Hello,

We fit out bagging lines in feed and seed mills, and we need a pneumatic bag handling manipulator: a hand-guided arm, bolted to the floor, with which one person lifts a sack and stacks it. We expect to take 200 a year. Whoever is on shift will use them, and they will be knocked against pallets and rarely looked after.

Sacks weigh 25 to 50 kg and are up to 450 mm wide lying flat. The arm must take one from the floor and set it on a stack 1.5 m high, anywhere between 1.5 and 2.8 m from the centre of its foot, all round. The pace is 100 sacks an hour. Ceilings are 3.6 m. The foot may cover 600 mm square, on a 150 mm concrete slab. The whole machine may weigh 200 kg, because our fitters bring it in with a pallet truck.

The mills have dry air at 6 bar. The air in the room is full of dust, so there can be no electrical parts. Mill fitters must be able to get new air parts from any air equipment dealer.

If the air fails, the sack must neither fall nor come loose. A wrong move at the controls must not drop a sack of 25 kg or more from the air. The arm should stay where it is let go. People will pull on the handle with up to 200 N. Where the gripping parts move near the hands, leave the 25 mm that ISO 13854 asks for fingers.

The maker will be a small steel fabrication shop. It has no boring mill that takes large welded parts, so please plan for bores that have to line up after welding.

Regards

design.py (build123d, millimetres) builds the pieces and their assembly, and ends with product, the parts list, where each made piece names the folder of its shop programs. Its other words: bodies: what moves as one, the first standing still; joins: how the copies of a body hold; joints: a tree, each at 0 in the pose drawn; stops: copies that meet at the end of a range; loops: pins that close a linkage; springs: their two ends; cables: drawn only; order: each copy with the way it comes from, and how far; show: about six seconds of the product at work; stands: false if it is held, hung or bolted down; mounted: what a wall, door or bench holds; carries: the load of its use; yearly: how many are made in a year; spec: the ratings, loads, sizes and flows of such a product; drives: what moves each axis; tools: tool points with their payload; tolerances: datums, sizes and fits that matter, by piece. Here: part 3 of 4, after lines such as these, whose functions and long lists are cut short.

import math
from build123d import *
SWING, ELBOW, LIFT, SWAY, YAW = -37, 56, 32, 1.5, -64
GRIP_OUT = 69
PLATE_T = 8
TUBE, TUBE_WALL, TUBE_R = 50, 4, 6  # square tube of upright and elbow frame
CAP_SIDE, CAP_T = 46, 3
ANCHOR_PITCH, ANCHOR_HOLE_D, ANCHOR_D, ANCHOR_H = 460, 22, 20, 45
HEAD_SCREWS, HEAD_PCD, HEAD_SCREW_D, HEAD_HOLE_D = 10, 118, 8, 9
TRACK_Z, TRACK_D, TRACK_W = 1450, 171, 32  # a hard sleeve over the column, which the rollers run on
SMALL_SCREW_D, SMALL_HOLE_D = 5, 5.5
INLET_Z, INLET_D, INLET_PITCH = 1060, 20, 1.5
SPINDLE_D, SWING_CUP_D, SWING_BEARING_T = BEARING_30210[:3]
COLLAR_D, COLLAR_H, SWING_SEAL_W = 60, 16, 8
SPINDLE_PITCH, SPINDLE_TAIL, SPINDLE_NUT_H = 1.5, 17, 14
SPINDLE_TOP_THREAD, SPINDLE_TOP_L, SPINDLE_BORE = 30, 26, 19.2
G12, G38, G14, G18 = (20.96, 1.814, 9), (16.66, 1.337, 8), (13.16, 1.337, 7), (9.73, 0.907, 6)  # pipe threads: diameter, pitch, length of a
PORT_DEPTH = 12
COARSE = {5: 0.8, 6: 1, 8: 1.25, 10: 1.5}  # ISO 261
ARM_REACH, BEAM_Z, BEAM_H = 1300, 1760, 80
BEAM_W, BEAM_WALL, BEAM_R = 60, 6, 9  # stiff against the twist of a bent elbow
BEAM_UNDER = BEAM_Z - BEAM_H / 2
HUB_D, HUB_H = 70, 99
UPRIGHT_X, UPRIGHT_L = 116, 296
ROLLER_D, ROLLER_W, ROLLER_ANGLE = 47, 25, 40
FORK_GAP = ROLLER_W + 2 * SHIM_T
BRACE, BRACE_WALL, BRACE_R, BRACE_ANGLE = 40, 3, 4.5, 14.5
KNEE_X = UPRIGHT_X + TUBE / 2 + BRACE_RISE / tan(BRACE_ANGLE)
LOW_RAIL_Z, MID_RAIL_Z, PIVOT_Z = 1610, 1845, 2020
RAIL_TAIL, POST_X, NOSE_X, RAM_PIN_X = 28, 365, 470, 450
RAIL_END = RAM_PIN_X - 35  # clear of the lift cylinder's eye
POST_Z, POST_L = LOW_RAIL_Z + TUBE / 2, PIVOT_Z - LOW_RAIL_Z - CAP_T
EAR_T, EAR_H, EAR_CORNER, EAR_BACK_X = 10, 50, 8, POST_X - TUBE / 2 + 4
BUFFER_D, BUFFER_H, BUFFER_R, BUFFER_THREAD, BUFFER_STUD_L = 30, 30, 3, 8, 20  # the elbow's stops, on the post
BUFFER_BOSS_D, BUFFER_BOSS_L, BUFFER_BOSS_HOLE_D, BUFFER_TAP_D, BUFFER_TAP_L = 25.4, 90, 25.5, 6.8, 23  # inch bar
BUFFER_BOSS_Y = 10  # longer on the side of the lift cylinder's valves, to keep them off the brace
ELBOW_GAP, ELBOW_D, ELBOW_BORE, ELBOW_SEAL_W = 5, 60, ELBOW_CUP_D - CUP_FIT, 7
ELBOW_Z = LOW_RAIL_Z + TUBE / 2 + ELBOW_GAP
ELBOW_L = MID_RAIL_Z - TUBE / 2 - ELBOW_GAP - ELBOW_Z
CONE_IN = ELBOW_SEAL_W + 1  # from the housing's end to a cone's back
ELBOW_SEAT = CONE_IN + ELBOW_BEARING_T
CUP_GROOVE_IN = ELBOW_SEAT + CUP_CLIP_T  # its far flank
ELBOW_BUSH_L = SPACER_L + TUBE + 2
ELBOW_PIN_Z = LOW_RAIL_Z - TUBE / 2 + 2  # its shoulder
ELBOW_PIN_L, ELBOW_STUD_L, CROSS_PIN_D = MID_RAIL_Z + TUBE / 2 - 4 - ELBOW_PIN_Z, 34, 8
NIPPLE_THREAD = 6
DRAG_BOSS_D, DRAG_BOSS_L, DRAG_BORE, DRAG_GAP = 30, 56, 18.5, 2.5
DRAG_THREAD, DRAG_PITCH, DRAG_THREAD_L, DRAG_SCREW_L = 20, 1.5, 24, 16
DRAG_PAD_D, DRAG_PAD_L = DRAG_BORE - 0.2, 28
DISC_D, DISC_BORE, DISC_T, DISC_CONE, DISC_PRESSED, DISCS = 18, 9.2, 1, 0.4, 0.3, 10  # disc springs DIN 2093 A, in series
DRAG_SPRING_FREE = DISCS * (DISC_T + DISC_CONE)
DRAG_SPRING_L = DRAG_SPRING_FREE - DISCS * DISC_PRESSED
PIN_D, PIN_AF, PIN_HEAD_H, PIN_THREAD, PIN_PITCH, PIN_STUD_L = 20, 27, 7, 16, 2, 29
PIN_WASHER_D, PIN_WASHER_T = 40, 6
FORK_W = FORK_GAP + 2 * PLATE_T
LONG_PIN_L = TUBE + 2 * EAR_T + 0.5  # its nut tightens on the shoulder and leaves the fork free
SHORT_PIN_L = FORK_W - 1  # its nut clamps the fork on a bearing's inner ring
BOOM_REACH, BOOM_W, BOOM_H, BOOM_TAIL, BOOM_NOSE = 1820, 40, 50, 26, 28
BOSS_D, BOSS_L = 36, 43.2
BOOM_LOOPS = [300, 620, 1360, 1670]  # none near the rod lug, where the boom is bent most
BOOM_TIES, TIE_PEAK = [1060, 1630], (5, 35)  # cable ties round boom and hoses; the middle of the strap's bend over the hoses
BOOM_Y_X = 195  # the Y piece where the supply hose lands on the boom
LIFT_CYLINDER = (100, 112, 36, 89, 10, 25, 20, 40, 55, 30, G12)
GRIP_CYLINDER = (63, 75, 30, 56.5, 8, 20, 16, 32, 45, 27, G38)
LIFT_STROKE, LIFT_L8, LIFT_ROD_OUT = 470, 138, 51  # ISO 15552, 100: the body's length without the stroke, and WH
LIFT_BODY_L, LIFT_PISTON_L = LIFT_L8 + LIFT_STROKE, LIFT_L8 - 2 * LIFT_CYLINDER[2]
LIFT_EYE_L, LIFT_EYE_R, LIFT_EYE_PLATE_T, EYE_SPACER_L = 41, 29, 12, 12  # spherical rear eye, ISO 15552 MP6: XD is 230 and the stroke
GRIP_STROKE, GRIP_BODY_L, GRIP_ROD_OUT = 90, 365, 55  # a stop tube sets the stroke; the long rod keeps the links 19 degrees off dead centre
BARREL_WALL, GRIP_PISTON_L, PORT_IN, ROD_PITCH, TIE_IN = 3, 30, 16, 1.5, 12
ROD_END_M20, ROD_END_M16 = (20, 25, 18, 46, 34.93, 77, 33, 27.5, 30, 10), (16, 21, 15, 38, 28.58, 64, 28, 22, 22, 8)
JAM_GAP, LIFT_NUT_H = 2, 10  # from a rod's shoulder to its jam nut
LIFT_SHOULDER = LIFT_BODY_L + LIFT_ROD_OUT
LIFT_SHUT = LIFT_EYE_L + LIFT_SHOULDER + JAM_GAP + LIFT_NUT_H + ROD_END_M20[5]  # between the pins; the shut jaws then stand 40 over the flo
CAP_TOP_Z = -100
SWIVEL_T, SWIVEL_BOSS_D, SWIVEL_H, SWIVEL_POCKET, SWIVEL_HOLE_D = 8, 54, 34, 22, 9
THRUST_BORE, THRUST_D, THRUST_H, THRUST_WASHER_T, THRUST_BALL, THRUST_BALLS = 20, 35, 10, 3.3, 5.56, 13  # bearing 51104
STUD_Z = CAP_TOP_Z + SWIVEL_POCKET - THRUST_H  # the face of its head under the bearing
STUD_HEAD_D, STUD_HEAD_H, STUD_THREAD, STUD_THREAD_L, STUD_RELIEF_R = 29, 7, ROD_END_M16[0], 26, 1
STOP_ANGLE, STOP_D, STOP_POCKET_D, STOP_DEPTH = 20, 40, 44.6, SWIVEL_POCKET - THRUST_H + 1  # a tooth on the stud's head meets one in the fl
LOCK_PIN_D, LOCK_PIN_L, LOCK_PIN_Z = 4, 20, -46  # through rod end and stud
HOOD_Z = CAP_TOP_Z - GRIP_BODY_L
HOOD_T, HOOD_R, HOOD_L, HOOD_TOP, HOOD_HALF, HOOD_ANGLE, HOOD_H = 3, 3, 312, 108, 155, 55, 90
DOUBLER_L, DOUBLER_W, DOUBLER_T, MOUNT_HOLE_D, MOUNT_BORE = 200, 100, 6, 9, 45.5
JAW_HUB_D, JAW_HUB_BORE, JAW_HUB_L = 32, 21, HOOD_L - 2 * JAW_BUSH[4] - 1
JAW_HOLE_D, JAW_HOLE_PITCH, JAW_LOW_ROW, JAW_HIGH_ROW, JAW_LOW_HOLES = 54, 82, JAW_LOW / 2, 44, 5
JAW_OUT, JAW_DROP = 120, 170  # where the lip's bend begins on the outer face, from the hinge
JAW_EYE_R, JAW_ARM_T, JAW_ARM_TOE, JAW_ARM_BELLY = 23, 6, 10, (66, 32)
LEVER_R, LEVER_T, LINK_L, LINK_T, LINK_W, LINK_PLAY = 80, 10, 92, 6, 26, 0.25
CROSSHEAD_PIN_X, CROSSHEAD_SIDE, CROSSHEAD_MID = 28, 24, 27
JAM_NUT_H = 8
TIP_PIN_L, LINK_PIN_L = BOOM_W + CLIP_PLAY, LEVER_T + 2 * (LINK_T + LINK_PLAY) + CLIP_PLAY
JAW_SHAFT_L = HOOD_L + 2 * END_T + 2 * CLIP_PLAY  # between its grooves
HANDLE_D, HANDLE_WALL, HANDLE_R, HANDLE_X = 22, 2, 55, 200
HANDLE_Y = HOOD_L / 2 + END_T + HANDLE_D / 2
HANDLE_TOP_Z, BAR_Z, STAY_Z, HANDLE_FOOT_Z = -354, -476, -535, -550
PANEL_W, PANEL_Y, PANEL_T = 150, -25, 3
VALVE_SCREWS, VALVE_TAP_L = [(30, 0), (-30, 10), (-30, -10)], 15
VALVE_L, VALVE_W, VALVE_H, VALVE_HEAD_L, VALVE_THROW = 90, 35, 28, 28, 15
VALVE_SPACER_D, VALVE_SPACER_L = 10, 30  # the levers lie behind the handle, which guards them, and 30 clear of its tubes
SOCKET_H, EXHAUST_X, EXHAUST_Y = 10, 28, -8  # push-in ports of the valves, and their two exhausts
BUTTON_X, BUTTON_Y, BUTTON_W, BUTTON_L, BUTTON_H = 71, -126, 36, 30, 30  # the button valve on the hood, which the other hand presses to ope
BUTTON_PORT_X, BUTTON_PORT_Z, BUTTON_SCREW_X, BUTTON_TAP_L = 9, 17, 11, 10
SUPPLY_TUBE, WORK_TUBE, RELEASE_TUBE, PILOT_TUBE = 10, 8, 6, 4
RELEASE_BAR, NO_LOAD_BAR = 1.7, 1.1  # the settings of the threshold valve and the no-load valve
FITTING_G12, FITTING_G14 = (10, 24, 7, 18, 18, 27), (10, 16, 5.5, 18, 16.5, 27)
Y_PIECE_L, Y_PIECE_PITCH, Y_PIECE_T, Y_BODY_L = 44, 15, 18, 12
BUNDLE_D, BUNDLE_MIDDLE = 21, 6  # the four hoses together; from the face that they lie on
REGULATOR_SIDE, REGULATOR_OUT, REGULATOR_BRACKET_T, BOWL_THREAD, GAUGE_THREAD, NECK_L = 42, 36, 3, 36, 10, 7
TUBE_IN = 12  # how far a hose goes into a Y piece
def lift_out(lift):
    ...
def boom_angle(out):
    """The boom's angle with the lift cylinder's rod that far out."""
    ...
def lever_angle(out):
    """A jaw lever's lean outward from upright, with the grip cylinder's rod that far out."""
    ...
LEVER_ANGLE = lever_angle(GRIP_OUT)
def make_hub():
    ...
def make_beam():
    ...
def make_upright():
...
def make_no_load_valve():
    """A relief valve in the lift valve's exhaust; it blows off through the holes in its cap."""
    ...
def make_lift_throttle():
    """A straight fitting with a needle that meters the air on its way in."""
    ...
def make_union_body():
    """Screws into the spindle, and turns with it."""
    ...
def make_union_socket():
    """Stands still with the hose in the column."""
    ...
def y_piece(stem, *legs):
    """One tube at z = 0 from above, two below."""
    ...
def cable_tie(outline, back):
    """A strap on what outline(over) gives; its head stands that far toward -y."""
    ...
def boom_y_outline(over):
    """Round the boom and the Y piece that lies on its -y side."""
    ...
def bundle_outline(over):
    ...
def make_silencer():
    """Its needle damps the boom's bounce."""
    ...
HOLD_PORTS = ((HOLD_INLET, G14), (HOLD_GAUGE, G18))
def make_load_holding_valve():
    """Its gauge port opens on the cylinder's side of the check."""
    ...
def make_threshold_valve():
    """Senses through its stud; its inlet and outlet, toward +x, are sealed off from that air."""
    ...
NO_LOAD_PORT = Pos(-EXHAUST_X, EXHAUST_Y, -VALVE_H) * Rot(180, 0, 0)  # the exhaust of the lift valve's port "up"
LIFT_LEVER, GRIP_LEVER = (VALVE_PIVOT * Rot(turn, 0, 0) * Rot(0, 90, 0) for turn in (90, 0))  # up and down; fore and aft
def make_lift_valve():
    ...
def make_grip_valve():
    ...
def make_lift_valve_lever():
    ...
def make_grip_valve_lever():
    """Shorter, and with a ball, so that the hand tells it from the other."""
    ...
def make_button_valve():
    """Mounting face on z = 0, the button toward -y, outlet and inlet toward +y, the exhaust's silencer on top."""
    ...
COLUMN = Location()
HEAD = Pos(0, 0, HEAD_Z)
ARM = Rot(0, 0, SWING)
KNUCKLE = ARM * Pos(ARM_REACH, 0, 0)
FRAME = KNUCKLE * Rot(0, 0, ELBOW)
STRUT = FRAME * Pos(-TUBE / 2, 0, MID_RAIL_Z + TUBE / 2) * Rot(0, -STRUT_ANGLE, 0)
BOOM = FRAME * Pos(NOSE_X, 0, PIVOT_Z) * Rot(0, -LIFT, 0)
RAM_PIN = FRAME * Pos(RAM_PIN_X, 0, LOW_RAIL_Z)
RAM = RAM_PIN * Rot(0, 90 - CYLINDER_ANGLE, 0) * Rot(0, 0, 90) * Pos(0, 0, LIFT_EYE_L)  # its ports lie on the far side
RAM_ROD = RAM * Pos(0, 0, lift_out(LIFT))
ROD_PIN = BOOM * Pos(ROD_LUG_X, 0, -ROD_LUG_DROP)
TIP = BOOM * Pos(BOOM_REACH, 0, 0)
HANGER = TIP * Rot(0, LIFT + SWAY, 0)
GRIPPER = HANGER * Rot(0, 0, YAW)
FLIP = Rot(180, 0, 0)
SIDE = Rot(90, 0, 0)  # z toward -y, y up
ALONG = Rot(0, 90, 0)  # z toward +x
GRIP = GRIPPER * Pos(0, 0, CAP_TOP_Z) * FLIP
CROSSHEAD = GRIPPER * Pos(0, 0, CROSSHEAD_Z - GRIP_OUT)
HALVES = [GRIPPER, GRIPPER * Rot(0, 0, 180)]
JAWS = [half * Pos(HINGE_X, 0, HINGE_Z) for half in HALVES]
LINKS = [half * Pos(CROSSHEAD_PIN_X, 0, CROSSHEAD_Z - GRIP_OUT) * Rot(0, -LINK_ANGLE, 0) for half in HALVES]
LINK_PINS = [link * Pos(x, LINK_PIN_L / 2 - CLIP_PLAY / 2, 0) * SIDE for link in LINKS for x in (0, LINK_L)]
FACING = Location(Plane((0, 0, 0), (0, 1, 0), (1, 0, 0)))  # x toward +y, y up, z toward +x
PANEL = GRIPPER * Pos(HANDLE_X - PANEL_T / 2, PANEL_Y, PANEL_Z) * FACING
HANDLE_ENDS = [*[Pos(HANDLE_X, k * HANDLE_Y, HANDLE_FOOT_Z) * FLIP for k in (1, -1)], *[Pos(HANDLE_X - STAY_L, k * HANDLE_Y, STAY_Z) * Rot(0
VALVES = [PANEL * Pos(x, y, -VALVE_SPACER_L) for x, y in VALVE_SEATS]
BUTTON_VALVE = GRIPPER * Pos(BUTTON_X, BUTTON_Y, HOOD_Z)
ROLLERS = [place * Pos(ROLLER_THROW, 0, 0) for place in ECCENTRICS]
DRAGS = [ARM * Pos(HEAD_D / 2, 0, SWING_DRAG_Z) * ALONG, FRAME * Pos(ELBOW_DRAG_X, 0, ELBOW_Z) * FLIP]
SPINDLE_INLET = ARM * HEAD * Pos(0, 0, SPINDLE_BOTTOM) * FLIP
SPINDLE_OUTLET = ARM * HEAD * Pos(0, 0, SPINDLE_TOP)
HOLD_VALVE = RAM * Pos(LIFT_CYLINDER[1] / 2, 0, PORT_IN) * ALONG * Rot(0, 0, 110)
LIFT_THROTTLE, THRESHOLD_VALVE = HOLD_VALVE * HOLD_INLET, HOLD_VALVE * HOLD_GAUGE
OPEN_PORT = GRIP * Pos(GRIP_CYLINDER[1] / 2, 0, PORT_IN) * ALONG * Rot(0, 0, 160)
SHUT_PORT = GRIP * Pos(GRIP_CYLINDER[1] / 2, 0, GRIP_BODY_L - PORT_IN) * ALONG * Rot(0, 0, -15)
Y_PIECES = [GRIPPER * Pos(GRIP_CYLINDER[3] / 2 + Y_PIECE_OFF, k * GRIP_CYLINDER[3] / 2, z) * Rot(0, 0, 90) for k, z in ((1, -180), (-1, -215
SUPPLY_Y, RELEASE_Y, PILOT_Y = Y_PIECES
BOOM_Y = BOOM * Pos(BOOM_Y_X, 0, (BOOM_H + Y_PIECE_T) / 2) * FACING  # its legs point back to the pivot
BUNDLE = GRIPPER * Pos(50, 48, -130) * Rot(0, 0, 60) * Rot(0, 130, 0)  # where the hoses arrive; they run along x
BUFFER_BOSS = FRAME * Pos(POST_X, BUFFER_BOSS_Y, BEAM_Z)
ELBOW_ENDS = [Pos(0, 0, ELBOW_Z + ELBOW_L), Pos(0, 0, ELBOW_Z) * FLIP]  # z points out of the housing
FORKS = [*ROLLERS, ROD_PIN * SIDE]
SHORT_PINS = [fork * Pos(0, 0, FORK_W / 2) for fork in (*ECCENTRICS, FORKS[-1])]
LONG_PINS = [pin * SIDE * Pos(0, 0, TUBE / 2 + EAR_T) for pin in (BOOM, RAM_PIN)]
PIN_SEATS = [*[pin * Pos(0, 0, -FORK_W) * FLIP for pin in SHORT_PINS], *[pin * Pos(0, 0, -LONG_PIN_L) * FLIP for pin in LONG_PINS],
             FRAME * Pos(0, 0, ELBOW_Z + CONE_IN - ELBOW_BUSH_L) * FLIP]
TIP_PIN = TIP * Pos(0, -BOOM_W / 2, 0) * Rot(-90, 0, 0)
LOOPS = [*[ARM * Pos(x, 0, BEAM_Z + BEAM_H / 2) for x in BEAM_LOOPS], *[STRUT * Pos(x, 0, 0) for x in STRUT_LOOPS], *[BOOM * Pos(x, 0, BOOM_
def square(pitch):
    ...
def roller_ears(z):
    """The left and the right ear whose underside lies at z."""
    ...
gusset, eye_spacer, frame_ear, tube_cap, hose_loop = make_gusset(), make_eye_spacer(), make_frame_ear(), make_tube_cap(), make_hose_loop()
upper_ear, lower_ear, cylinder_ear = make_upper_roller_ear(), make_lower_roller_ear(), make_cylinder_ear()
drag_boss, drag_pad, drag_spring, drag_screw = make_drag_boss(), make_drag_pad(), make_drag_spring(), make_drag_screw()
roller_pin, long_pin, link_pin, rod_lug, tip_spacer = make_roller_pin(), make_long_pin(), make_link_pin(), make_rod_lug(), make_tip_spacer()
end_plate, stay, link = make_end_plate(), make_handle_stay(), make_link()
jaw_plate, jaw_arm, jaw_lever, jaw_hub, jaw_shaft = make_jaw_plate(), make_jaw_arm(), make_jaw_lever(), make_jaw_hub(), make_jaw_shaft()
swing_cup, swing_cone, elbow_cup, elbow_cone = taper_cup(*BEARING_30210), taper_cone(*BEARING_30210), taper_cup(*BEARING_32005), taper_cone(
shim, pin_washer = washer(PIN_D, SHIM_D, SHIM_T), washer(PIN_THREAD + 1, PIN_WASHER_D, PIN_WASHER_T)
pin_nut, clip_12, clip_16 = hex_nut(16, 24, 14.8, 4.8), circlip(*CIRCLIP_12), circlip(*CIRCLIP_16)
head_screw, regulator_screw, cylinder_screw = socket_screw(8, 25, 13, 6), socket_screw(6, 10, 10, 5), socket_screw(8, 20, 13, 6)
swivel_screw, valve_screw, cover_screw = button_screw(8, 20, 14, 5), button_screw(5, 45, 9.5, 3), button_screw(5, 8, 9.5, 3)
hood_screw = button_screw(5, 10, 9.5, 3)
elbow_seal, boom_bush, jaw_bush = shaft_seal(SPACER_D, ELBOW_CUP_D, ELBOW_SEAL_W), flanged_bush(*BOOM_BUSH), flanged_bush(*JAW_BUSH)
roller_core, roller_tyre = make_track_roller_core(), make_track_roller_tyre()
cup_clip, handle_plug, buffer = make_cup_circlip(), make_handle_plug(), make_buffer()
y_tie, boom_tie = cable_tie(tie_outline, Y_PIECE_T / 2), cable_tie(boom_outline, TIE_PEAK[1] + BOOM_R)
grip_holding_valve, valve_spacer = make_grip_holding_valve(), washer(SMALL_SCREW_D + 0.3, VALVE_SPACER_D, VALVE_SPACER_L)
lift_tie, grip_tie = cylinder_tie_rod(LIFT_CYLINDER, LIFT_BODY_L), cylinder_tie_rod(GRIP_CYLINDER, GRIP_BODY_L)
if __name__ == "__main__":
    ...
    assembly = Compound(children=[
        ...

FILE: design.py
        ARM * HEAD * Pos(0, 0, COLLAR_H + HUB_H + 4) * hex_nut(SPINDLE_TOP_THREAD, 46, 15),  # Hub nut-1
        SPINDLE_INLET * make_union_body(),  # Rotary union-1
        SPINDLE_INLET * make_union_socket(),  # Rotary union socket-1
        SPINDLE_OUTLET * elbow_fitting(G12, *FITTING_G12),  # Spindle elbow-1
        ARM * HEAD * Pos(0, 0, COLLAR_H) * make_hub(),  # Hub-1
        ARM * Pos(0, 0, BEAM_Z) * make_beam(),  # Swing beam-1
        ARM * Pos(UPRIGHT_X, 0, BEAM_UNDER) * ALONG * make_upright(),  # Upright-1
        ARM * Pos(UPRIGHT_X + TUBE / 2, 0, TRACK_Z) * Rot(0, -BRACE_ANGLE, 0) * make_brace(),  # Brace-1
        ARM * Pos(KNEE_X, 0, BEAM_UNDER - BRACE / 2) * make_brace_end(),  # Brace end-1
        *[place * upper_ear for place in roller_ears(FORK_GAP / 2)],  # Upper roller ear
        *[place * lower_ear for place in roller_ears(-FORK_W / 2)],  # Lower roller ear
        *[place * Pos(0, 0, -ROLLER_W / 2) * roller_core for place in ROLLERS],  # Track roller core
        *[place * Pos(0, 0, -ROLLER_W / 2) * roller_tyre for place in ROLLERS],  # Track roller
        *[place * Pos(0, 0, z) * shim for place in FORKS for z in (ROLLER_W / 2, -FORK_GAP / 2)],  # Fork shim
        *[place * roller_pin for place in SHORT_PINS[:2]],  # Roller pin
        SHORT_PINS[2] * make_short_pin(),  # Short pin-1
        *[place * long_pin for place in LONG_PINS],  # Long pin
        *[place * pin_washer for place in PIN_SEATS],  # Pin washer
        *[place * Pos(0, 0, PIN_WASHER_T) * pin_nut for place in PIN_SEATS],  # Pin lock nut
        KNUCKLE * Pos(0, 0, ELBOW_Z) * make_elbow_housing(),  # Elbow housing-1
        KNUCKLE * Pos(0, 0, ELBOW_Z) * make_drag_disc(),  # Drag disc-1
        *[place * Pos(0, 0, DRAG_GAP) * drag_boss for place in DRAGS],  # Drag boss
        *[place * drag_pad for place in DRAGS],  # Drag pad
        *[place * Pos(0, 0, DRAG_PAD_L) * drag_spring for place in DRAGS],  # Drag spring
        *[place * Pos(0, 0, DRAG_PAD_L + DRAG_SPRING_L) * drag_screw for place in DRAGS],  # Drag screw
        KNUCKLE * Pos(0, -ELBOW_D / 2, ELBOW_Z + ELBOW_L / 2) * SIDE * make_grease_nipple(),  # Grease nipple-1
        *[KNUCKLE * end * Pos(0, 0, -CUP_GROOVE_IN) * cup_clip for end in ELBOW_ENDS],  # Cup circlip
        *[KNUCKLE * end * Pos(0, 0, -ELBOW_SEAT) * elbow_cup for end in ELBOW_ENDS],  # Elbow bearing cup
        *[KNUCKLE * end * Pos(0, 0, -ELBOW_SEAT) * elbow_cone for end in ELBOW_ENDS],  # Elbow bearing cone
        *[KNUCKLE * end * FLIP * elbow_seal for end in ELBOW_ENDS],  # Elbow seal
        FRAME * Pos(0, 0, ELBOW_Z + ELBOW_L - CONE_IN) * make_elbow_spacer(),  # Elbow spacer-1
        FRAME * Pos(0, 0, ELBOW_Z + CONE_IN - ELBOW_BUSH_L) * make_elbow_bush(),  # Elbow bush-1
        FRAME * Pos(0, 0, ELBOW_PIN_Z) * make_elbow_pin(),  # Elbow pin-1
        FRAME * Pos(0, -TUBE / 2, MID_RAIL_Z) * SIDE * spring_pin(CROSS_PIN_D, TUBE),  # Elbow cross pin-1
        FRAME * Pos(0, 0, LOW_RAIL_Z) * make_bottom_rail(),  # Bottom rail-1
        FRAME * Pos(0, 0, MID_RAIL_Z) * make_middle_rail(),  # Middle rail-1
        FRAME * Pos(0, 0, LOW_RAIL_Z - TUBE / 2) * make_lower_sleeve(),  # Lower sleeve-1
        FRAME * Pos(0, 0, MID_RAIL_Z - TUBE / 2) * make_upper_sleeve(),  # Upper sleeve-1
        FRAME * Pos(POST_X, 0, POST_Z) * Rot(0, -90, 0) * make_post(),  # Frame post-1
        STRUT * Pos(0, 0, -TUBE / 2) * make_strut(),  # Frame strut-1
        *[FRAME * Pos(-RAIL_TAIL - CAP_T, 0, z) * ALONG * tube_cap for z in (LOW_RAIL_Z, MID_RAIL_Z)],  # Tube cap
        FRAME * Pos(RAIL_END, 0, LOW_RAIL_Z) * ALONG * tube_cap,  # Tube cap-3
        FRAME * Pos(POST_X, 0, PIVOT_Z + TUBE / 2 - CAP_T) * tube_cap,  # Tube cap-4
        *[FRAME * Pos(NOSE_X, y, PIVOT_Z) * SIDE * frame_ear for y in (-TUBE / 2, TUBE / 2 + EAR_T)],  # Frame ear
        *[RAM_PIN * Pos(0, y, 0) * SIDE * cylinder_ear for y in (-TUBE / 2, TUBE / 2 + EAR_T)],  # Cylinder ear
        *[FRAME * Pos(POST_X, 0, LOW_RAIL_Z) * Rot(90 * k, 0, 0) * Pos(0, 0, TUBE / 2 + EAR_T) * swivel_screw for k in (1, -1)],  # Ear screw
        BUFFER_BOSS * SIDE * make_buffer_boss(),  # Buffer boss-1
        *[BUFFER_BOSS * Rot(90 * k, 0, 0) * Pos(0, 0, BUFFER_BOSS_L / 2) * buffer for k in (1, -1)],  # Elbow buffer
        *[place * Pos(0, 0, -TUBE_WALL) * FACING * hose_loop for place in LOOPS],  # Hose loop
        BOOM * make_boom_tube(),  # Boom tube-1
        BOOM * Pos(0, BOSS_L / 2, 0) * SIDE * make_boom_boss(),  # Boom boss-1
        *[BOOM * Pos(x, 0, 0) * FLIP * FACING * boom_tie for x in BOOM_TIES],  # Boom tie
        BOOM_Y * y_piece(SUPPLY_TUBE, SUPPLY_TUBE, RELEASE_TUBE),  # Boom Y piece-1
        BOOM * Pos(BOOM_Y_X - Y_PIECE_L / 2, 0, 0) * FLIP * FACING * cable_tie(boom_y_outline, BOOM_H / 2 + Y_PIECE_T),  # Boom Y tie-1
        *[BOOM * Rot(90 * k, 0, 0) * Pos(0, 0, BOSS_L / 2) * boom_bush for k in (1, -1)],  # Boom bush
        *[ROD_PIN * Pos(0, y, 0) * SIDE * rod_lug for y in (-FORK_GAP / 2, FORK_GAP / 2 + PLATE_T)],  # Rod lug
        RAM * make_lift_rear_cap(),  # Lift cylinder rear cap-1
        RAM_PIN * rod_end_ball(*ROD_END_M20),  # Lift cylinder eye ball-1
        *[RAM_PIN * Rot(90 * k, 0, 0) * Pos(0, 0, ROD_END_M20[1] / 2) * eye_spacer for k in (1, -1)],  # Eye spacer
        RAM * Pos(0, 0, LIFT_CYLINDER[2]) * cylinder_barrel(LIFT_CYLINDER, LIFT_BODY_L, LIFT_STROKE, LIFT_PISTON_L),  # Lift cylinder barrel-1
        RAM * Pos(0, 0, LIFT_BODY_L) * FLIP * cylinder_cap(LIFT_CYLINDER, True, False),  # Lift cylinder front cap-1
        *[RAM * Pos(0, 0, LIFT_CYLINDER[2] - TIE_IN) * place * lift_tie for place in square(LIFT_CYLINDER[3])],  # Lift cylinder tie rod
        RAM_ROD * cylinder_rod(LIFT_CYLINDER, LIFT_SHOULDER, LIFT_PISTON_L),  # Lift cylinder rod-1
        RAM_ROD * Pos(0, 0, LIFT_SHOULDER + JAM_GAP) * hex_nut(20, 30, LIFT_NUT_H),  # Lift rod nut-1
        RAM_ROD * Pos(0, 0, LIFT_SHUT - LIFT_EYE_L) * Rot(0, 0, 90) * rod_end_eye(*ROD_END_M20),  # Lift rod end-1
        ROD_PIN * rod_end_ball(*ROD_END_M20),  # Lift rod end ball-1
        HOLD_VALVE * make_load_holding_valve(),  # Load holding valve-1
        LIFT_THROTTLE * make_lift_throttle(),  # Lift throttle-1
        THRESHOLD_VALVE * make_threshold_valve(),  # Threshold valve-1
        RAM * Pos(LIFT_CYLINDER[1] / 2, 0, LIFT_BODY_L - PORT_IN) * ALONG * make_silencer(),  # Silencer-1
        TIP_PIN * make_tip_pin(),  # Tip pin-1
        *[TIP * Rot(90 * k, 0, 0) * Pos(0, 0, ROD_END_M16[1] / 2) * tip_spacer for k in (1, -1)],  # Tip spacer
        TIP * rod_end_ball(*ROD_END_M16),  # Hanger rod end ball-1
        HANGER * make_hanger_rod_end(),  # Hanger rod end-1

        HANGER * Pos(0, 0, STUD_Z) * make_swivel_stud(),  # Swivel stud-1
        HANGER * Pos(LOCK_PIN_L / 2, 0, LOCK_PIN_Z) * ALONG * spring_pin(LOCK_PIN_D, LOCK_PIN_L),  # Hanger lock pin-1
        HANGER * Pos(0, 0, STUD_Z) * make_thrust_shaft_ring(),  # Thrust bearing shaft washer-1
        GRIPPER * Pos(0, 0, STUD_Z + THRUST_H) * FLIP * make_thrust_housing_ring(),  # Thrust bearing housing washer-1
        GRIPPER * Pos(0, 0, CAP_TOP_Z) * make_swivel_flange(),  # Swivel flange-1
        *[GRIPPER * Pos(0, 0, CAP_TOP_Z + SWIVEL_T) * place * swivel_screw for place in square(GRIP_CYLINDER[3])],  # Swivel screw, thread lock
        GRIP * cylinder_cap(GRIP_CYLINDER, False, True),  # Grip cylinder rear cap-1
        GRIP * Pos(0, 0, GRIP_CYLINDER[2]) * cylinder_barrel(GRIP_CYLINDER, GRIP_BODY_L, GRIP_STROKE, GRIP_PISTON_L),  # Grip cylinder barrel-1
        GRIP * Pos(0, 0, GRIP_BODY_L) * FLIP * cylinder_cap(GRIP_CYLINDER, True, True),  # Grip cylinder front cap-1
        *[GRIP * Pos(0, 0, GRIP_CYLINDER[2] - TIE_IN) * place * grip_tie for place in square(GRIP_CYLINDER[3])],  # Grip cylinder tie rod
        GRIP * Pos(0, 0, GRIP_OUT) * cylinder_rod(GRIP_CYLINDER, GRIP_BODY_L + GRIP_ROD_OUT, GRIP_PISTON_L),  # Grip cylinder rod-1
        *[port * grip_holding_valve for port in (SHUT_PORT, OPEN_PORT)],  # Grip holding valve
        *[GRIPPER * Pos(0, 0, HOOD_Z - HOOD_T - DOUBLER_T) * place * FLIP * cylinder_screw for place in square(GRIP_CYLINDER[3])],  # Cylinder screw, thread lock
        GRIPPER * Pos(0, 0, HOOD_Z) * FLIP * make_hood(),  # Hood-1
        GRIPPER * Pos(0, 0, HOOD_Z - HOOD_T - DOUBLER_T) * make_doubler(),  # Hood doubler-1
        *[half * Pos(0, HOOD_L / 2, HOOD_Z) * Rot(-90, 0, 0) * end_plate for half in HALVES],  # End plate
        GRIPPER * Pos(HANDLE_X, 0, HANDLE_FOOT_Z) * FACING * make_handle(),  # Handle-1
        GRIPPER * Pos(HANDLE_X, -HANDLE_Y, BAR_Z) * Rot(0, 0, 90) * make_handle_bar(),  # Handle bar-1
        *[GRIPPER * Pos(HANDLE_X, k * HANDLE_Y, STAY_Z) * Rot(0, 0, 180) * stay for k in (1, -1)],  # Handle stay
        *[GRIPPER * end * handle_plug for end in HANDLE_ENDS],  # Handle plug
        PANEL * make_valve_panel(),  # Valve panel-1
        VALVES[0] * make_lift_valve(),  # Lift valve-1
        VALVES[0] * LIFT_LEVER * make_lift_valve_lever(),  # Lift valve lever-1
        VALVES[0] * NO_LOAD_PORT * make_no_load_valve(),  # No-load valve-1
        VALVES[1] * make_grip_valve(),  # Grip valve-1
        VALVES[1] * GRIP_LEVER * make_grip_valve_lever(),  # Grip valve lever-1
        BUTTON_VALVE * make_button_valve(),  # Button valve-1
        *[BUTTON_VALVE * Pos(k * BUTTON_SCREW_X, 0, -HOOD_T) * FLIP * hood_screw for k in (-1, 1)],  # Button valve screw
        *[PANEL * Pos(x, y, -VALVE_SPACER_L) * valve_spacer for x, y in PANEL_HOLES],  # Valve spacer
        *[PANEL * Pos(x, y, PANEL_T) * valve_screw for x, y in PANEL_HOLES],  # Valve screw
        SUPPLY_Y * y_piece(SUPPLY_TUBE, WORK_TUBE, WORK_TUBE),  # Supply Y piece-1
        RELEASE_Y * y_piece(WORK_TUBE, WORK_TUBE, PILOT_TUBE),  # Release Y piece-1
        PILOT_Y * y_piece(PILOT_TUBE, WORK_TUBE, WORK_TUBE),  # Pilot Y piece-1
        *[piece * Pos(0, 0, -Y_PIECE_L / 2) * y_tie for piece in Y_PIECES],  # Cable tie
        BUNDLE * Pos(0, 0, BUNDLE_MIDDLE) * FLIP * FACING * cable_tie(bundle_outline, BUNDLE_D / 2),  # Bundle tie-1
        CROSSHEAD * Pos(0, 0, CROSSHEAD_SIDE / 2) * hex_nut(16, 24, JAM_NUT_H),  # Crosshead nut-1
        CROSSHEAD * SIDE * make_crosshead(),  # Crosshead-1
        *[place * Pos(0, y, 0) * SIDE * link for place in LINKS for y in (-LEVER_T / 2 - LINK_PLAY, LEVER_T / 2 + LINK_PLAY + LINK_T)],  # Link
        *[place * link_pin for place in LINK_PINS],  # Link pin
        *[place * Pos(0, 0, LINK_PIN_L) * clip_12 for place in LINK_PINS],  # Pin circlip
        *[jaw * Location(Plane((JAW_OUT, 0, -JAW_DROP), (0, -1, 0), (-1, 0, 0))) * jaw_plate for jaw in JAWS],  # Jaw plate
        *[jaw * Pos(0, k * JAW_HOLE_PITCH + JAW_ARM_T / 2, 0) * SIDE * jaw_arm for jaw in JAWS for k in (-1, 1)],  # Jaw arm
        *[jaw * Rot(0, LEVER_ANGLE - 90, 0) * Pos(0, LEVER_T / 2, 0) * SIDE * jaw_lever for jaw in JAWS],  # Jaw lever
        *[jaw * Pos(0, JAW_HUB_L / 2, 0) * SIDE * jaw_hub for jaw in JAWS],  # Jaw hub
        *[jaw * Rot(90 * k, 0, 0) * Pos(0, 0, JAW_HUB_L / 2) * jaw_bush for jaw in JAWS for k in (1, -1)],  # Jaw bush
        *[jaw * SIDE * jaw_shaft for jaw in JAWS],  # Jaw shaft
        *[jaw * Rot(90 * k, 0, 0) * Pos(0, 0, JAW_SHAFT_L / 2) * clip_16 for jaw in JAWS for k in (1, -1)],  # Shaft circlip
        TIP_PIN * Pos(0, 0, TIP_PIN_L) * clip_16,  # Shaft circlip-5
    ])


# ---------------------------------------------------------------- the product
def at(place, x=0, y=0, z=0):
    return [round(v, 3) for v in (place * Pos(x, y, z)).position]


def way(place, x=0, y=0, z=0):
    return [round(v, 6) for v in ((place * Pos(x, y, z)).position - place.position).normalized()]


def each(name, *numbers):
    return [f"{name}-{n}" for n in numbers]


def one(*names):
    return [f"{name}-1" for name in names]


def put(copies, place=COLUMN, toward=(0, 0, 1), travel=60):
    return {"put": [copies] if isinstance(copies, str) else copies, "from": way(place, *toward), "travel": travel}


def first(copies):
    return {"put": [copies] if isinstance(copies, str) else copies}


def group(name, *steps):
    return {"group": name, "steps": list(steps)}


def joined(kind, copy, *others):
    return [[copy, other, kind] for other in others]


def made(name, material="mild steel S235", finish="#d91f12 paint", **words):
    return {name: {"folder": name.lower().replace(" ", "_"), "material": material, "finish": finish, **words}}


def bought(name, material, finish, grams, *threads, **words):
    return {"bought": name, "material": material, "finish": finish, "grams": grams, **({"threads": list(threads)} if threads else {}), **words}


def thread(male, d, pitch, start, end):
    return {"male": male, "d": d, "pitch": pitch, "from": list(start), "to": list(end)}


def pipe_stud(port):
    return thread(True, port[0], port[1], (0, 0, 0), (0, 0, -port[2]))


def pin_thread(length):
    return [thread(True, PIN_THREAD, PIN_PITCH, (0, 0, -length), (0, 0, -length - PIN_STUD_L))]


def cap_threads(sizes, tapped):
    side, length, pitch, tie, port = *sizes[1:5], sizes[10]
    spans = [(length, length - TIE_IN - 1), *[(0, 16)] * tapped]
    holes = [thread(False, tie, COARSE[tie], (x * pitch / 2, y * pitch / 2, start), (x * pitch / 2, y * pitch / 2, end)) for x in (-1, 1) for y in (-1, 1) for start, end in spans]
    return [thread(False, port[0], port[1], (side / 2, 0, PORT_IN), (side / 2 - PORT_DEPTH, 0, PORT_IN)), *holes]


def tie_threads(sizes, body_l):
    tie, length = sizes[4], tie_length(sizes, body_l)
    return [thread(True, tie, COARSE[tie], (0, 0, z), (0, 0, z + TIE_IN + 2)) for z in (0, length - TIE_IN - 2)]


VALVE_THREADS = [thread(False, SMALL_SCREW_D, COARSE[SMALL_SCREW_D], (x, y, 0), (x, y, -VALVE_TAP_L)) for x, y in VALVE_SCREWS]
PAINTED = ["Base plate", "Column tube", "Diaphragm", "Gusset", "Head plate", "Hand hole cover", "Regulator plate", "Upper roller ear", "Lower roller ear", "Tube cap", "Frame ear",
           "Cylinder ear", "Buffer boss", "Drag boss", "Drag disc", "Hose loop", "Rod lug", "Handle", "Handle bar", "Handle stay", "Valve panel"]
PAINTED_S355 = ["Swing bearing housing", "Hub", "Swing beam", "Upright", "Brace", "Brace end", "Elbow housing", "Bottom rail", "Middle rail", "Frame post", "Frame strut",
                "Lower sleeve", "Upper sleeve", "Boom tube", "Boom boss", "Hood", "Hood doubler", "End plate", "Jaw hub", "Jaw plate", "Jaw arm", "Jaw lever"]
PLATED = ["Tip pin", "Link pin", "Tip spacer", "Eye spacer", "Jaw shaft", "Elbow spacer", "Elbow bush"]
LIFT_UNIT = f"tie-rod air cylinder ISO 15552, 100 x {LIFT_STROKE}, cushioned, with spherical rear eye MP6, {LIFT_EYE_L + LIFT_SHOULDER} from eye to shoulder, 4712 N at 6 bar"
GRIP_UNIT = "tie-rod air cylinder 63 x 90, cushioned, with stop tube and long rod, 1870 N at 6 bar"
REGULATOR_UNIT = "filter regulator G1/4, 0.5 to 8.5 bar, with gauge and wall bracket"
LIFT_VALVE_UNIT = "5/3 hand lever valve, spring centred, exhaust centre, push-in ports, one exhaust G1/8, the other with a silencer"
GRIP_VALVE_UNIT = "twin 3/2 hand lever valve, normally closed, spring centred, separate inlets, push-in ports, with silencers"
SWING_UNIT, ELBOW_UNIT = "taper roller bearing 30210, 50 x 90 x 21.75", "taper roller bearing 32005, 25 x 47 x 15"
ROLLER_UNIT, THRUST_UNIT = "yoke track roller bearing NUTR20, 20 x 47 x 25", "single-direction thrust ball bearing 51104, 20 x 35 x 10"
LIFT_EYE_UNIT, HANGER_EYE_UNIT = "female rod end M20 x 1.5, right-hand, bore 20, 42.5 kN", "female rod end M16 x 1.5, right-hand, bore 16, 28.5 kN"
UNION_UNIT = "ball-bearing rotary union G1/2, push-in socket for 10 mm tube, 10 bar"
DARK, BRIGHT, RACE = "#2b2b2d paint", "anodised aluminium", "bearing steel 100Cr6"

# The hub nut, the buffers and the housing, drag, valve and button valve screws go in with thread lock too.
PIECES = {
    **{k: v for name in PAINTED for k, v in made(name).items()},
    **{k: v for name in PAINTED_S355 for k, v in made(name, "structural steel S355").items()},
    **{k: v for name in PLATED for k, v in made(name, "steel C45", "zinc steel").items()},
    **made("Roller pin", "steel C45", "zinc steel", threads=pin_thread(SHORT_PIN_L)),
    **made("Short pin", "steel C45", "zinc steel", threads=pin_thread(SHORT_PIN_L)),
    **made("Long pin", "steel C45", "zinc steel", threads=pin_thread(LONG_PIN_L)),
    **made("Track ring", "wear steel 450 HB"),
    **made("Drag pad", "phenolic laminate", "brown plastic"),
    **made("Link", finish="zinc steel"),
    **made("Crosshead", "steel C45", "zinc steel", threads=[thread(False, GRIP_CYLINDER[6], ROD_PITCH, (0, CROSSHEAD_SIDE / 2, 0), (0, -CROSSHEAD_SIDE / 2, 0))]),
    **made("Spindle", "alloy steel 42CrMo4", "blackened steel"),
    **made("Elbow pin", "alloy steel 42CrMo4", "blackened steel"),
    **made("Swivel stud", "alloy steel 42CrMo4", "zinc steel"),
    **made("Swivel flange", "steel C45", "blackened steel"),
    "Anchor stud": bought("bonded anchor stud M20, 8.8, 100 deep in a concrete floor of 150", "steel", "blackened steel", 150, thread(True, ANCHOR_D, 2.5, (0, 0, 0), (0, 0, ANCHOR_H))),
    "Anchor washer": {"bought": "ISO7089 M20"},
    "Anchor nut": {"bought": "ISO4032 M20"},
    "Housing screw": {"bought": "ISO4762 M8x25"},
    "Regulator screw": {"bought": "ISO4762 M6x10"},
    "Cylinder screw, thread lock": {"bought": "ISO4762 M8x20"},
    "Swivel screw, thread lock": {"bought": "ISO7380 M8x20", "finish": "blackened steel"},
    "Ear screw": {"bought": "ISO7380 M8x20", "finish": "#d91f12 paint"},
    "Valve screw": {"bought": "ISO7380 M5x45"},
    "Valve spacer": bought("aluminium round spacer M5 x 30, plain, outside 10", "aluminium", BRIGHT, 4.6),
    "Cover screw": {"bought": "ISO7380 M5x8"},
    "Pin washer": bought("heavy plain washer DIN 7349 for M16, 17 x 40 x 6", "steel", "zinc steel", 48),
    "Fork shim": bought("shim ring 20 x 28 x 0.2, steel, DIN 988", "steel", "bright steel", 0.5),
    "Pin lock nut": {"bought": "ISO7040 M16"},
    "Lift rod nut": {"bought": "ISO4035 M20x1.5"},
    "Crosshead nut": {"bought": "ISO4035 M16x1.5"},
    "Drag screw": bought("hexagon socket set screw DIN 913 M20 x 1.5 x 16, flat point", "steel", "blackened steel", 33, thread(True, DRAG_THREAD, DRAG_PITCH, (0, 0, 0), (0, 0, DRAG_SCREW_L))),
    "Drag spring": bought(f"stack of {DISCS} disc springs DIN 2093 A, 18 x 9.2 x 1, in series, free length {DRAG_SPRING_FREE:g}, 1250 N at {DRAG_SPRING_L:g}", "spring steel", "blackened spring steel", 15),
    "Hub washer": bought("plain washer 31 x 56 x 4", "steel", "blackened steel", 54),
    "Hub nut": bought("thin hexagon nut ISO 8675 M30 x 1.5", "steel", "blackened steel", 125, thread(False, SPINDLE_TOP_THREAD, SPINDLE_PITCH, (0, 0, 0), (0, 0, 15))),
    "Spindle lock nut": bought("self-locking bearing nut GUK M50 x 1.5", "steel", "zinc steel", 170, thread(False, SPINDLE_D, SPINDLE_PITCH, (0, 0, 0), (0, 0, SPINDLE_NUT_H))),
    "Key": bought("parallel key DIN6885 A 14 x 9 x 56, steel C45", "steel C45", "bright steel", 52),
    "Elbow cross pin": bought("slotted spring pin ISO 8752 8 x 50, heavy duty", "spring steel", "oiled spring steel", 12),
    "Hanger lock pin": bought("slotted spring pin ISO 8752 4 x 20, heavy duty, 11.24 kN", "spring steel", "oiled spring steel", 1.2),
    "Cable tie": bought("cable tie 3.6 x 140, nylon, 180 N", "pa66", "black plastic", 0.7, flexible=True),
    "Bundle tie": bought("cable tie 3.6 x 140, nylon, 180 N", "pa66", "black plastic", 0.7, flexible=True),
    "Boom tie": bought("cable tie 3.6 x 250, nylon, 180 N", "pa66", "#d91f12 plastic", 1.2, flexible=True),
    "Boom Y tie": bought("cable tie 3.6 x 250, nylon, 180 N", "pa66", "#d91f12 plastic", 1.2, flexible=True),
    "Pin circlip": bought("shaft circlip DIN 471 12 x 1, groove 11.5 x 1.1", "spring steel", "blackened spring steel", 0.5, flexible=True),
    "Shaft circlip": bought("shaft circlip DIN 471 16 x 1, groove 15.2 x 1.1", "spring steel", "blackened spring steel", 0.8, flexible=True),
    "Cup circlip": bought("retaining ring DIN 472 for a 47 bore, 1.75 thick", "spring steel", "blackened spring steel", 6.5, flexible=True),
    "Handle plug": bought("ribbed end plug for round tube 22 x 2", "polyethylene", "#d91f12 plastic", 2),
    "Swing bearing cup": bought(SWING_UNIT, RACE, "ground steel", 178),
    "Swing bearing cone": bought(SWING_UNIT, RACE, "ground steel", 362),
    "Elbow bearing cup": bought(ELBOW_UNIT, RACE, "ground steel", 36),
    "Elbow bearing cone": bought(ELBOW_UNIT, RACE, "ground steel", 74),
    "Track roller core": bought(ROLLER_UNIT, RACE, "ground steel", 70),
    "Track roller": bought(ROLLER_UNIT, RACE, "ground steel", 175),
    "Thrust bearing shaft washer": bought(THRUST_UNIT, RACE, "ground steel", 24.6),
    "Thrust bearing housing washer": bought(THRUST_UNIT, RACE, "ground steel", 14.4),
    "Swing seal": bought("rotary shaft seal 60 x 90 x 8, type A, nbr", "rubber", "black rubber", 55),
    "Elbow seal": bought("rotary shaft seal 30 x 47 x 7, type A, nbr", "rubber", "black rubber", 15),
    "Boom bush": bought("flanged sintered bush 20 x 26 x 20, flange 32 x 3", "sintered bronze SINT-A50, oil-soaked", "bronze, brass-coloured", 34),
    "Jaw bush": bought("flanged sintered bush 16 x 22 x 16, flange 28 x 3", "sintered bronze SINT-A50, oil-soaked", "bronze, brass-coloured", 24),
    "Lift rod end": bought(LIFT_EYE_UNIT, "zinc steel", "zinc steel", 286, thread(False, 20, ROD_PITCH, (0, 0, -ROD_END_M20[5]), (0, 0, ROD_END_M20[6] - ROD_END_M20[5]))),
    "Lift rod end ball": bought(LIFT_EYE_UNIT, "bearing steel", "chrome", 94),
    "Hanger rod end": bought(HANGER_EYE_UNIT, "zinc steel", "zinc steel", 157, thread(False, STUD_THREAD, ROD_PITCH, (0, 0, -ROD_END_M16[5]), (0, 0, ROD_END_M16[6] - ROD_END_M16[5]))),
    "Hanger rod end ball": bought(HANGER_EYE_UNIT, "bearing steel", "chrome", 53),
    "Grease nipple": bought("straight cone-headed grease nipple, M6 x 1", "zinc steel", "zinc steel", 3, thread(True, NIPPLE_THREAD, 1, (0, 0, -5.5), (0, 0, 0))),
    "Elbow buffer": bought("polyurethane buffer 30 x 30, 80 Shore A, on a steel plate with a stud M8 x 20", "polyurethane", "#d91f12 plastic", 42,
                           pipe_stud((BUFFER_THREAD, COARSE[BUFFER_THREAD], BUFFER_STUD_L))),
    "Hose gland": bought("nylon screw gland M20 x 1.5 for a 10 mm hose", "PA6", "black plastic", 9, pipe_stud((INLET_D, INLET_PITCH, 9))),
    "Lift cylinder rear cap": bought(LIFT_UNIT, "aluminium", DARK, 1450, *cap_threads(LIFT_CYLINDER, False)),
    "Lift cylinder eye ball": bought(LIFT_UNIT, "bearing steel", "chrome", 94),
    "Lift cylinder front cap": bought(LIFT_UNIT, "aluminium", DARK, 1220, *cap_threads(LIFT_CYLINDER, False)),
    "Lift cylinder barrel": bought(LIFT_UNIT, "aluminium", BRIGHT, 1410),
    "Lift cylinder tie rod": bought(LIFT_UNIT, "steel", "zinc steel", 345, *tie_threads(LIFT_CYLINDER, LIFT_BODY_L)),
    "Lift cylinder rod": bought(LIFT_UNIT, "chromed steel C45", "chrome", 3100, thread(True, 20, ROD_PITCH, (0, 0, LIFT_SHOULDER), (0, 0, LIFT_SHOULDER + LIFT_CYLINDER[7]))),
    "Grip cylinder rear cap": bought(GRIP_UNIT, "aluminium", DARK, 375, *cap_threads(GRIP_CYLINDER, True)),
    "Grip cylinder front cap": bought(GRIP_UNIT, "aluminium", DARK, 440, *cap_threads(GRIP_CYLINDER, True)),
    "Grip cylinder barrel": bought(GRIP_UNIT, "aluminium", BRIGHT, 600),
    "Grip cylinder tie rod": bought(GRIP_UNIT, "steel", "zinc steel", 125, *tie_threads(GRIP_CYLINDER, GRIP_BODY_L)),
    "Grip cylinder rod": bought(GRIP_UNIT, "chromed steel C45", "chrome", 1150, thread(True, 16, ROD_PITCH, (0, 0, GRIP_BODY_L + GRIP_ROD_OUT), (0, 0, GRIP_BODY_L + GRIP_ROD_OUT + GRIP_CYLINDER[7]))),
    "Filter regulator": bought(REGULATOR_UNIT, "aluminium", "grey paint", 330, *[thread(False, *G14[:2], (k * REGULATOR_SIDE / 2, 0, REGULATOR_OUT), (k * (REGULATOR_SIDE / 2 - PORT_DEPTH), 0, REGULATOR_OUT)) for k in (-1, 1)],
                               thread(False, BOWL_THREAD, 1.5, (0, -REGULATOR_SIDE / 2, REGULATOR_OUT), (0, NECK_L + 1 - REGULATOR_SIDE / 2, REGULATOR_OUT)),
                               thread(False, GAUGE_THREAD, 1, (0, 0, REGULATOR_OUT + REGULATOR_SIDE / 2), (0, 0, REGULATOR_OUT + REGULATOR_SIDE / 2 - NECK_L - 1))),
    "Filter bowl": bought(REGULATOR_UNIT, "PC", "clear", 30, pipe_stud((BOWL_THREAD, 1.5, NECK_L))),
    "Pressure gauge": bought(REGULATOR_UNIT, "steel", "black paint", 50, pipe_stud((GAUGE_THREAD, 1, NECK_L))),
    "Shut-off valve": bought("lockable sleeve shut-off valve G1/4 with check valve and coupler plug", "brass", "nickel", 95, pipe_stud(G14)),
    "Regulator elbow": bought("push-in elbow G1/4, 10 mm tube, swivelling, 10 bar", "pbt", "black plastic", 24, pipe_stud(G14)),
    "Rotary union": bought(UNION_UNIT, "brass", "nickel", 65, pipe_stud(G12)),
    "Rotary union socket": bought(UNION_UNIT, "brass", "nickel", 30),
    "Spindle elbow": bought("push-in elbow G1/2, 10 mm tube, swivelling, 10 bar", "brass", "nickel", 59, pipe_stud(G12)),
    "Grip holding valve": bought("pilot-operated check valve with meter-out throttle and manual release, G3/8, 8 mm tube, 4 mm pilot", "brass", "black plastic", 100, pipe_stud(G38)),
    "Supply Y piece": bought("push-in Y connector, 10 to 2 x 8 mm tube", "pbt", "black plastic", 18),
    "Release Y piece": bought("push-in Y connector, 8 mm tube, one leg reduced to 4", "pbt", "black plastic", 15),
    "Pilot Y piece": bought("push-in Y connector, 8 mm tube, stem reduced to 4", "pbt", "black plastic", 15),
    "Boom Y piece": bought("push-in Y connector, 10 mm tube, one leg reduced to 6", "pbt", "black plastic", 20),
    "Silencer": bought("sintered silencer with exhaust throttle, G1/2", "brass", "brass", 55, pipe_stud(G12)),
    "Load holding valve": bought("pilot-operated check valve with throttle and manual release, G1/2, inlet G1/4, gauge port G1/8, 4 mm pilot", "brass", "black plastic", 170, pipe_stud(G12),
                                 *[thread(False, *port[:2], at(place), at(place, z=-port[2] - 2)) for place, port in HOLD_PORTS]),
    "Lift throttle": bought("one-way flow control, straight, swivelling, G1/4, 8 mm tube, meter-in, 10 bar", "brass", "black plastic", 40, pipe_stud(G14)),
    "Threshold valve": bought(f"adjustable 3/2 pressure threshold valve, sensing stud G1/8, open under {RELEASE_BAR} bar, 6 mm push-in ports", "brass", "black plastic", 70, pipe_stud(G18)),
    "No-load valve": bought(f"adjustable air relief valve G1/8, set to {NO_LOAD_BAR} bar", "brass", "brass", 25, pipe_stud(G18)),
    "Lift valve": bought(LIFT_VALVE_UNIT, "aluminium", DARK, 240, *VALVE_THREADS, thread(False, *G18[:2], at(NO_LOAD_PORT), at(NO_LOAD_PORT, z=-G18[2] - 2))),
    "Lift valve lever": bought(LIFT_VALVE_UNIT, "steel", "black plastic", 30),
    "Grip valve": bought(GRIP_VALVE_UNIT, "aluminium", DARK, 240, *VALVE_THREADS),
    "Grip valve lever": bought(GRIP_VALVE_UNIT, "steel", "black plastic", 30),
    "Button valve": bought("3/2 push-button valve, normally closed, spring return, 8 mm push-in ports, with silencer", "aluminium", DARK, 90,
                           *[thread(False, SMALL_SCREW_D, COARSE[SMALL_SCREW_D], (k * BUTTON_SCREW_X, 0, 0), (k * BUTTON_SCREW_X, 0, BUTTON_TAP_L)) for k in (-1, 1)]),
    "Button valve screw": {"bought": "ISO7380 M5x10"},
}

LIFT_CASE = [*one("Lift cylinder barrel", "Lift cylinder rear cap", "Lift cylinder front cap"), *each("Lift cylinder tie rod", 1, 2, 3, 4)]
GRIP_CASE = [*one("Grip cylinder barrel", "Grip cylinder rear cap", "Grip cylinder front cap"), *each("Grip cylinder tie rod", 1, 2, 3, 4)]
HOUSING_SCREWS = each("Housing screw", *range(1, HEAD_SCREWS + 1))
SWING_DRAG, ELBOW_DRAG = ([f"Drag {name}-{n}" for name in ("boss", "pad", "spring", "screw")] for n in (1, 2))
BODIES = {
    "column": one("Base plate"),
    "swing arm": [*one("Swing beam", "Hub", "Spindle", "Spindle lock nut", "Key", "Hub washer", "Hub nut", "Rotary union", "Spindle elbow", "Upright", "Brace", "Brace end", "Elbow housing", "Grease nipple"),
                  "Drag disc-1", *SWING_DRAG, *each("Fork shim", 1, 2, 3, 4), *each("Hose loop", 1, 2, 3),
                  *[copy for name in ("Swing bearing cone", "Upper roller ear", "Lower roller ear", "Track roller core", "Roller pin", "Pin washer", "Pin lock nut", "Cup circlip", "Elbow bearing cup", "Elbow seal")
                    for copy in each(name, 1, 2)]],
    "left roller": ["Track roller-1"],
    "right roller": ["Track roller-2"],
    "elbow frame": [*one("Bottom rail", "Middle rail", "Frame post", "Frame strut", "Lower sleeve", "Upper sleeve", "Elbow spacer", "Elbow bush", "Elbow pin", "Elbow cross pin", "Buffer boss", "Lift cylinder eye ball"),
                    *each("Elbow buffer", 1, 2), *each("Eye spacer", 1, 2), *each("Elbow bearing cone", 1, 2), *each("Tube cap", 1, 2, 3, 4), *each("Frame ear", 1, 2), *each("Hose loop", 4, 5),
                    *each("Cylinder ear", 1, 2), *each("Ear screw", 1, 2), *each("Long pin", 1, 2), *each("Pin washer", 4, 5, 6), *each("Pin lock nut", 4, 5, 6), *ELBOW_DRAG],
    "boom": [*one("Boom tube", "Boom boss", "Lift rod end ball", "Tip pin", "Short pin", "Hanger rod end ball", "Boom Y piece", "Boom Y tie"), *each("Boom bush", 1, 2), *each("Rod lug", 1, 2), *each("Tip spacer", 1, 2),
             *each("Hose loop", 6, 7, 8, 9), *each("Boom tie", 1, 2), *each("Fork shim", 5, 6), "Shaft circlip-5", "Pin washer-3", "Pin lock nut-3"],
    "lift cylinder": [*LIFT_CASE, *one("Load holding valve", "Lift throttle", "Threshold valve", "Silencer")],
    "lift rod": one("Lift cylinder rod", "Lift rod nut", "Lift rod end"),
    "hanger": one("Hanger rod end", "Swivel stud", "Hanger lock pin", "Thrust bearing shaft washer"),
    "gripper": [*one("Hood", "Hood doubler", "Handle", "Handle bar", "Valve panel", "Swivel flange", "Thrust bearing housing washer", "Lift valve", "No-load valve", "Grip valve",
                     "Supply Y piece", "Release Y piece", "Pilot Y piece", "Bundle tie"), *GRIP_CASE, *each("Grip holding valve", 1, 2), *each("Cable tie", 1, 2, 3),
                *each("End plate", 1, 2), *each("Handle stay", 1, 2), *each("Handle plug", 1, 2, 3, 4), *each("Jaw shaft", 1, 2), *each("Shaft circlip", 1, 2, 3, 4),
                *each("Swivel screw, thread lock", 1, 2, 3, 4), *each("Cylinder screw, thread lock", 1, 2, 3, 4), *each("Valve screw", 1, 2, 3, 4, 5, 6), *each("Valve spacer", 1, 2, 3, 4, 5, 6),
                "Button valve-1", *each("Button valve screw", 1, 2)],
    "lift lever": one("Lift valve lever"),
    "grip lever": one("Grip valve lever"),
    "crosshead": one("Grip cylinder rod", "Crosshead nut", "Crosshead"),
    **{f"{side} jaw": [f"Jaw plate-{n}", f"Jaw hub-{n}", f"Jaw lever-{n}", *each("Jaw arm", 2 * n - 1, 2 * n), *each("Jaw bush", 2 * n - 1, 2 * n)] for n, side in ((1, "front"), (2, "rear"))},
    **{f"{side} links": [*each("Link", 2 * n - 1, 2 * n), *each("Link pin", 2 * n - 1, 2 * n), *each("Pin circlip", 2 * n - 1, 2 * n)] for n, side in ((1, "front"), (2, "rear"))},
}

# Welds are MIG fillets, or flare welds where a corner or a round tube meets a flat.
JOINS = [
    *joined("weld", "Column tube-1", *one("Base plate", "Diaphragm", "Track ring", "Head plate", "Regulator plate"), *each("Gusset", 1, 2, 3, 4)),
    *joined("weld", "Base plate-1", *each("Gusset", 1, 2, 3, 4)),
    *joined("weld", "Swing beam-1", *one("Hub", "Elbow housing", "Upright", "Brace end"), *each("Hose loop", 1, 2, 3)),
    *joined("weld", "Upright-1", "Brace-1", "Drag boss-1", *each("Upper roller ear", 1, 2), *each("Lower roller ear", 1, 2)),
    *joined("weld", "Elbow housing-1", "Drag disc-1"),
    *joined("weld", "Brace end-1", "Brace-1", "Elbow housing-1"),
    *joined("weld", "Bottom rail-1", "Lower sleeve-1", "Drag boss-2", "Frame post-1", *each("Tube cap", 1, 3), *each("Cylinder ear", 1, 2)),
    *joined("weld", "Middle rail-1", "Upper sleeve-1", "Frame post-1", "Frame strut-1", "Tube cap-2"),
    *joined("weld", "Frame post-1", "Frame strut-1", "Tube cap-4", "Buffer boss-1", *each("Frame ear", 1, 2)),
    *joined("weld", "Frame strut-1", *each("Hose loop", 4, 5)),
    *joined("weld", "Boom tube-1", "Boom boss-1", *each("Rod lug", 1, 2), *each("Hose loop", 6, 7, 8, 9)),
    *joined("weld", "Hood-1", "Hood doubler-1", *each("End plate", 1, 2)),
    *joined("weld", "Handle-1", "Handle bar-1", "Valve panel-1", *each("Handle stay", 1, 2)),
    *joined("weld", "Handle bar-1", "Valve panel-1"),
    *[join for n in (1, 2) for join in (
        *joined("weld", f"End plate-{n}", f"Handle stay-{n}"),
        *joined("weld", f"Jaw hub-{n}", f"Jaw lever-{n}", *each("Jaw arm", 2 * n - 1, 2 * n)),
        *joined("weld", f"Jaw plate-{n}", *each("Jaw arm", 2 * n - 1, 2 * n)),
        *joined("press", f"Jaw hub-{n}", *each("Jaw bush", 2 * n - 1, 2 * n)),
        *joined("snap", f"Jaw shaft-{n}", *each("Shaft circlip", 2 * n - 1, 2 * n)))],
    *joined("press", "Swing bearing housing-1", "Swing seal-1", *each("Swing bearing cup", 1, 2)),
    *joined("press", "Spindle-1", *each("Swing bearing cone", 1, 2)),
    *joined("press", "Elbow housing-1", *each("Elbow bearing cup", 1, 2), *each("Elbow seal", 1, 2)),
    *joined("press", "Elbow cross pin-1", "Elbow pin-1", "Upper sleeve-1"),
    *joined("press", "Boom boss-1", *each("Boom bush", 1, 2)),
    *joined("press", "Swivel stud-1", "Hanger lock pin-1", "Thrust bearing shaft washer-1"),
    *joined("press", "Boom tube-1", "Tip pin-1"),
    *joined("press", "Link-2", *each("Link pin", 1, 2)),
    *joined("press", "Link-4", *each("Link pin", 3, 4)),
    *joined("tie", "Cable tie-1", "Supply Y piece-1", "Grip cylinder tie rod-3"),
    *joined("tie", "Cable tie-2", "Release Y piece-1", "Grip cylinder tie rod-4"),
    *joined("tie", "Cable tie-3", "Pilot Y piece-1", "Grip cylinder tie rod-3"),
    *[[tie, "Boom tube-1", "tie"] for tie in each("Boom tie", 1, 2)],
    *joined("tie", "Boom Y tie-1", "Boom Y piece-1", "Boom tube-1"),
    *joined("press", "Handle-1", *each("Handle plug", 1, 2)),
    *[[f"Handle stay-{n}", f"Handle plug-{n + 2}", "press"] for n in (1, 2)],
    *joined("snap", "Elbow housing-1", *each("Cup circlip", 1, 2)),
    *joined("snap", "Tip pin-1", "Shaft circlip-5"),
    *[[f"Link pin-{n}", f"Pin circlip-{n}", "snap"] for n in (1, 2, 3, 4)],
]


def elbow_stop(side):
    """How far the elbow folds to that side, until its buffer's rounded edge meets the beam."""
    x, y = POST_X - BUFFER_D / 2 + BUFFER_R, BUFFER_BOSS_L / 2 + side * BUFFER_BOSS_Y + BUFFER_H - BUFFER_R
    return side * (180 - math.degrees(math.atan2(y, x) + math.asin((BEAM_W / 2 + BUFFER_R) / math.hypot(x, y))))


ELBOW_RANGE = [round(elbow_stop(side) - ELBOW, 1) for side in (-1, 1)]
YAW_RANGE = [side * (180 - STOP_ANGLE) - YAW for side in (-1, 1)]
LIFT_RANGE = [round(boom_angle(out) - LIFT, 2) for out in (0, LIFT_STROKE)]
RAM_RANGE = [round(out - lift_out(LIFT), 2) for out in (0, LIFT_STROKE)]
JAW_RANGE = [round(LEVER_ANGLE - lever_angle(out), 2) for out in (0, GRIP_STROKE)]


def hinge(name, on, moves, place, axis, **words):
    return {"name": name, "type": "hinge", "on": on, "moves": moves, "at": at(place), "axis": way(place, *axis), **words}


JOINTS = [
    hinge("swing", "column", "swing arm", HEAD, (0, 0, 1), holds_by=["Drag pad-1", "Head plate-1"]),  # all round: the air passes a rotary union
    hinge("left roller", "swing arm", "left roller", ROLLERS[0], (0, 0, 1)),
    hinge("right roller", "swing arm", "right roller", ROLLERS[1], (0, 0, 1)),
    hinge("elbow", "swing arm", "elbow frame", FRAME * Pos(0, 0, ELBOW_Z + ELBOW_L / 2), (0, 0, 1), range=ELBOW_RANGE, holds_by=["Drag pad-2", "Drag disc-1"]),
    hinge("boom", "elbow frame", "boom", BOOM, (0, -1, 0), range=LIFT_RANGE),
    hinge("cylinder pivot", "elbow frame", "lift cylinder", RAM_PIN, (0, -1, 0)),
    {"name": "lift", "type": "slide", "on": "lift cylinder", "moves": "lift rod", "at": at(RAM, z=LIFT_BODY_L), "axis": way(RAM, z=1), "range": RAM_RANGE},
    hinge("sway", "boom", "hanger", TIP, (0, -1, 0), slack=True, holds_by="hand"),  # its rod end also leans 11 degrees to each side
    hinge("yaw", "hanger", "gripper", HANGER * Pos(0, 0, STUD_Z), (0, 0, 1), range=YAW_RANGE, holds_by="hand"),
    {"name": "grip", "type": "slide", "on": "gripper", "moves": "crosshead", "at": at(GRIP, z=GRIP_BODY_L), "axis": way(GRIP, z=1), "range": [-GRIP_OUT, GRIP_STROKE - GRIP_OUT]},
    *[hinge(f"{side} jaw", "gripper", f"{side} jaw", jaw, (0, -1, 0), range=JAW_RANGE) for side, jaw in zip(("front", "rear"), JAWS)],
    *[hinge(f"{side} links", "crosshead", f"{side} links", link, (0, -1, 0)) for side, link in zip(("front", "rear"), LINKS)],
    hinge("lift lever", "gripper", "lift lever", VALVES[0] * LIFT_LEVER, (0, 1, 0), range=[-VALVE_THROW, VALVE_THROW], holds_by="hand"),  # down, up; springs back to the middle
    hinge("grip lever", "gripper", "grip lever", VALVES[1] * GRIP_LEVER, (0, 1, 0), range=[-VALVE_THROW, VALVE_THROW], holds_by="hand"),  # shut, open; springs back to the middle
]


def via(body, place, point, direction):
    return [body, at(place, *point), way(place, *direction)]


def hose(d, colour, *through):
    return {"d": d, "finish": f"{colour} plastic", "through": list(through)}


def valve_port(valve, port, sense):
    """sense: 1 for a hose that ends there, -1 for one that starts."""
    return via("gripper", valve, (*port[1:], -VALVE_H - SOCKET_H), (0, 0, sense))

def button_port(k):
    """-1: the button valve's outlet, where a hose ends; 1: its inlet, where one starts."""
    return via("gripper", BUTTON_VALVE, (k * BUTTON_PORT_X, BUTTON_L / 2 + SOCKET_H, BUTTON_PORT_Z), (0, k, 0))


def y_stem(piece, body="gripper"):
    return [via(body, piece, (0, 0, -z), (0, 0, -1)) for z in (0, TUBE_IN)]


def y_leg(piece, k, body="gripper"):
    return [via(body, piece, (k * Y_PIECE_PITCH / 2, 0, z - Y_PIECE_L), (0, 0, -1)) for z in (TUBE_IN, 0)]


def back(points):
    """The same points of a hose, passed the other way."""
    return [[body, point, [-v for v in direction]] for body, point, direction in points[::-1]]


def along_boom(y, z):
    """Through the boom's loops and ties, and round the free loop at its tip."""
    return [*[via("boom", BOOM, (x, y, BOOM_H / 2 + z), (1, 0, 0)) for x in sorted(BOOM_LOOPS + BOOM_TIES)],
            via("boom", TIP, (-45, y, 55 + z), (3, 0, 2)), via("hanger", HANGER, (120, y, 200 + z), (1, 0, 0)),
            via("hanger", HANGER, (265 + z, y - 5, 55), (0, 0, -1)), via("gripper", BUNDLE, (0, y, z), (1, 0, 0))]


def from_cylinder(start, x, y):
    """From a valve on the lift cylinder up to the far side of the boom; x and y part the four hoses."""
    return [start, via("elbow frame", FRAME, (NOSE_X + 25 + x, 52 + y, MID_RAIL_Z), (0.1, -0.1, 1)), via("boom", BOOM, (70 + x, 31 + y, 0), (2, -0.3, 3))]


def onto_boom(y, z, lie):
    """Past the boom's Y piece, and on to the gripper."""
    return [via("boom", BOOM, (BOOM_Y_X, y, BOOM_H / 2 + z), (1, -0.15, 0)), *along_boom(*lie)]
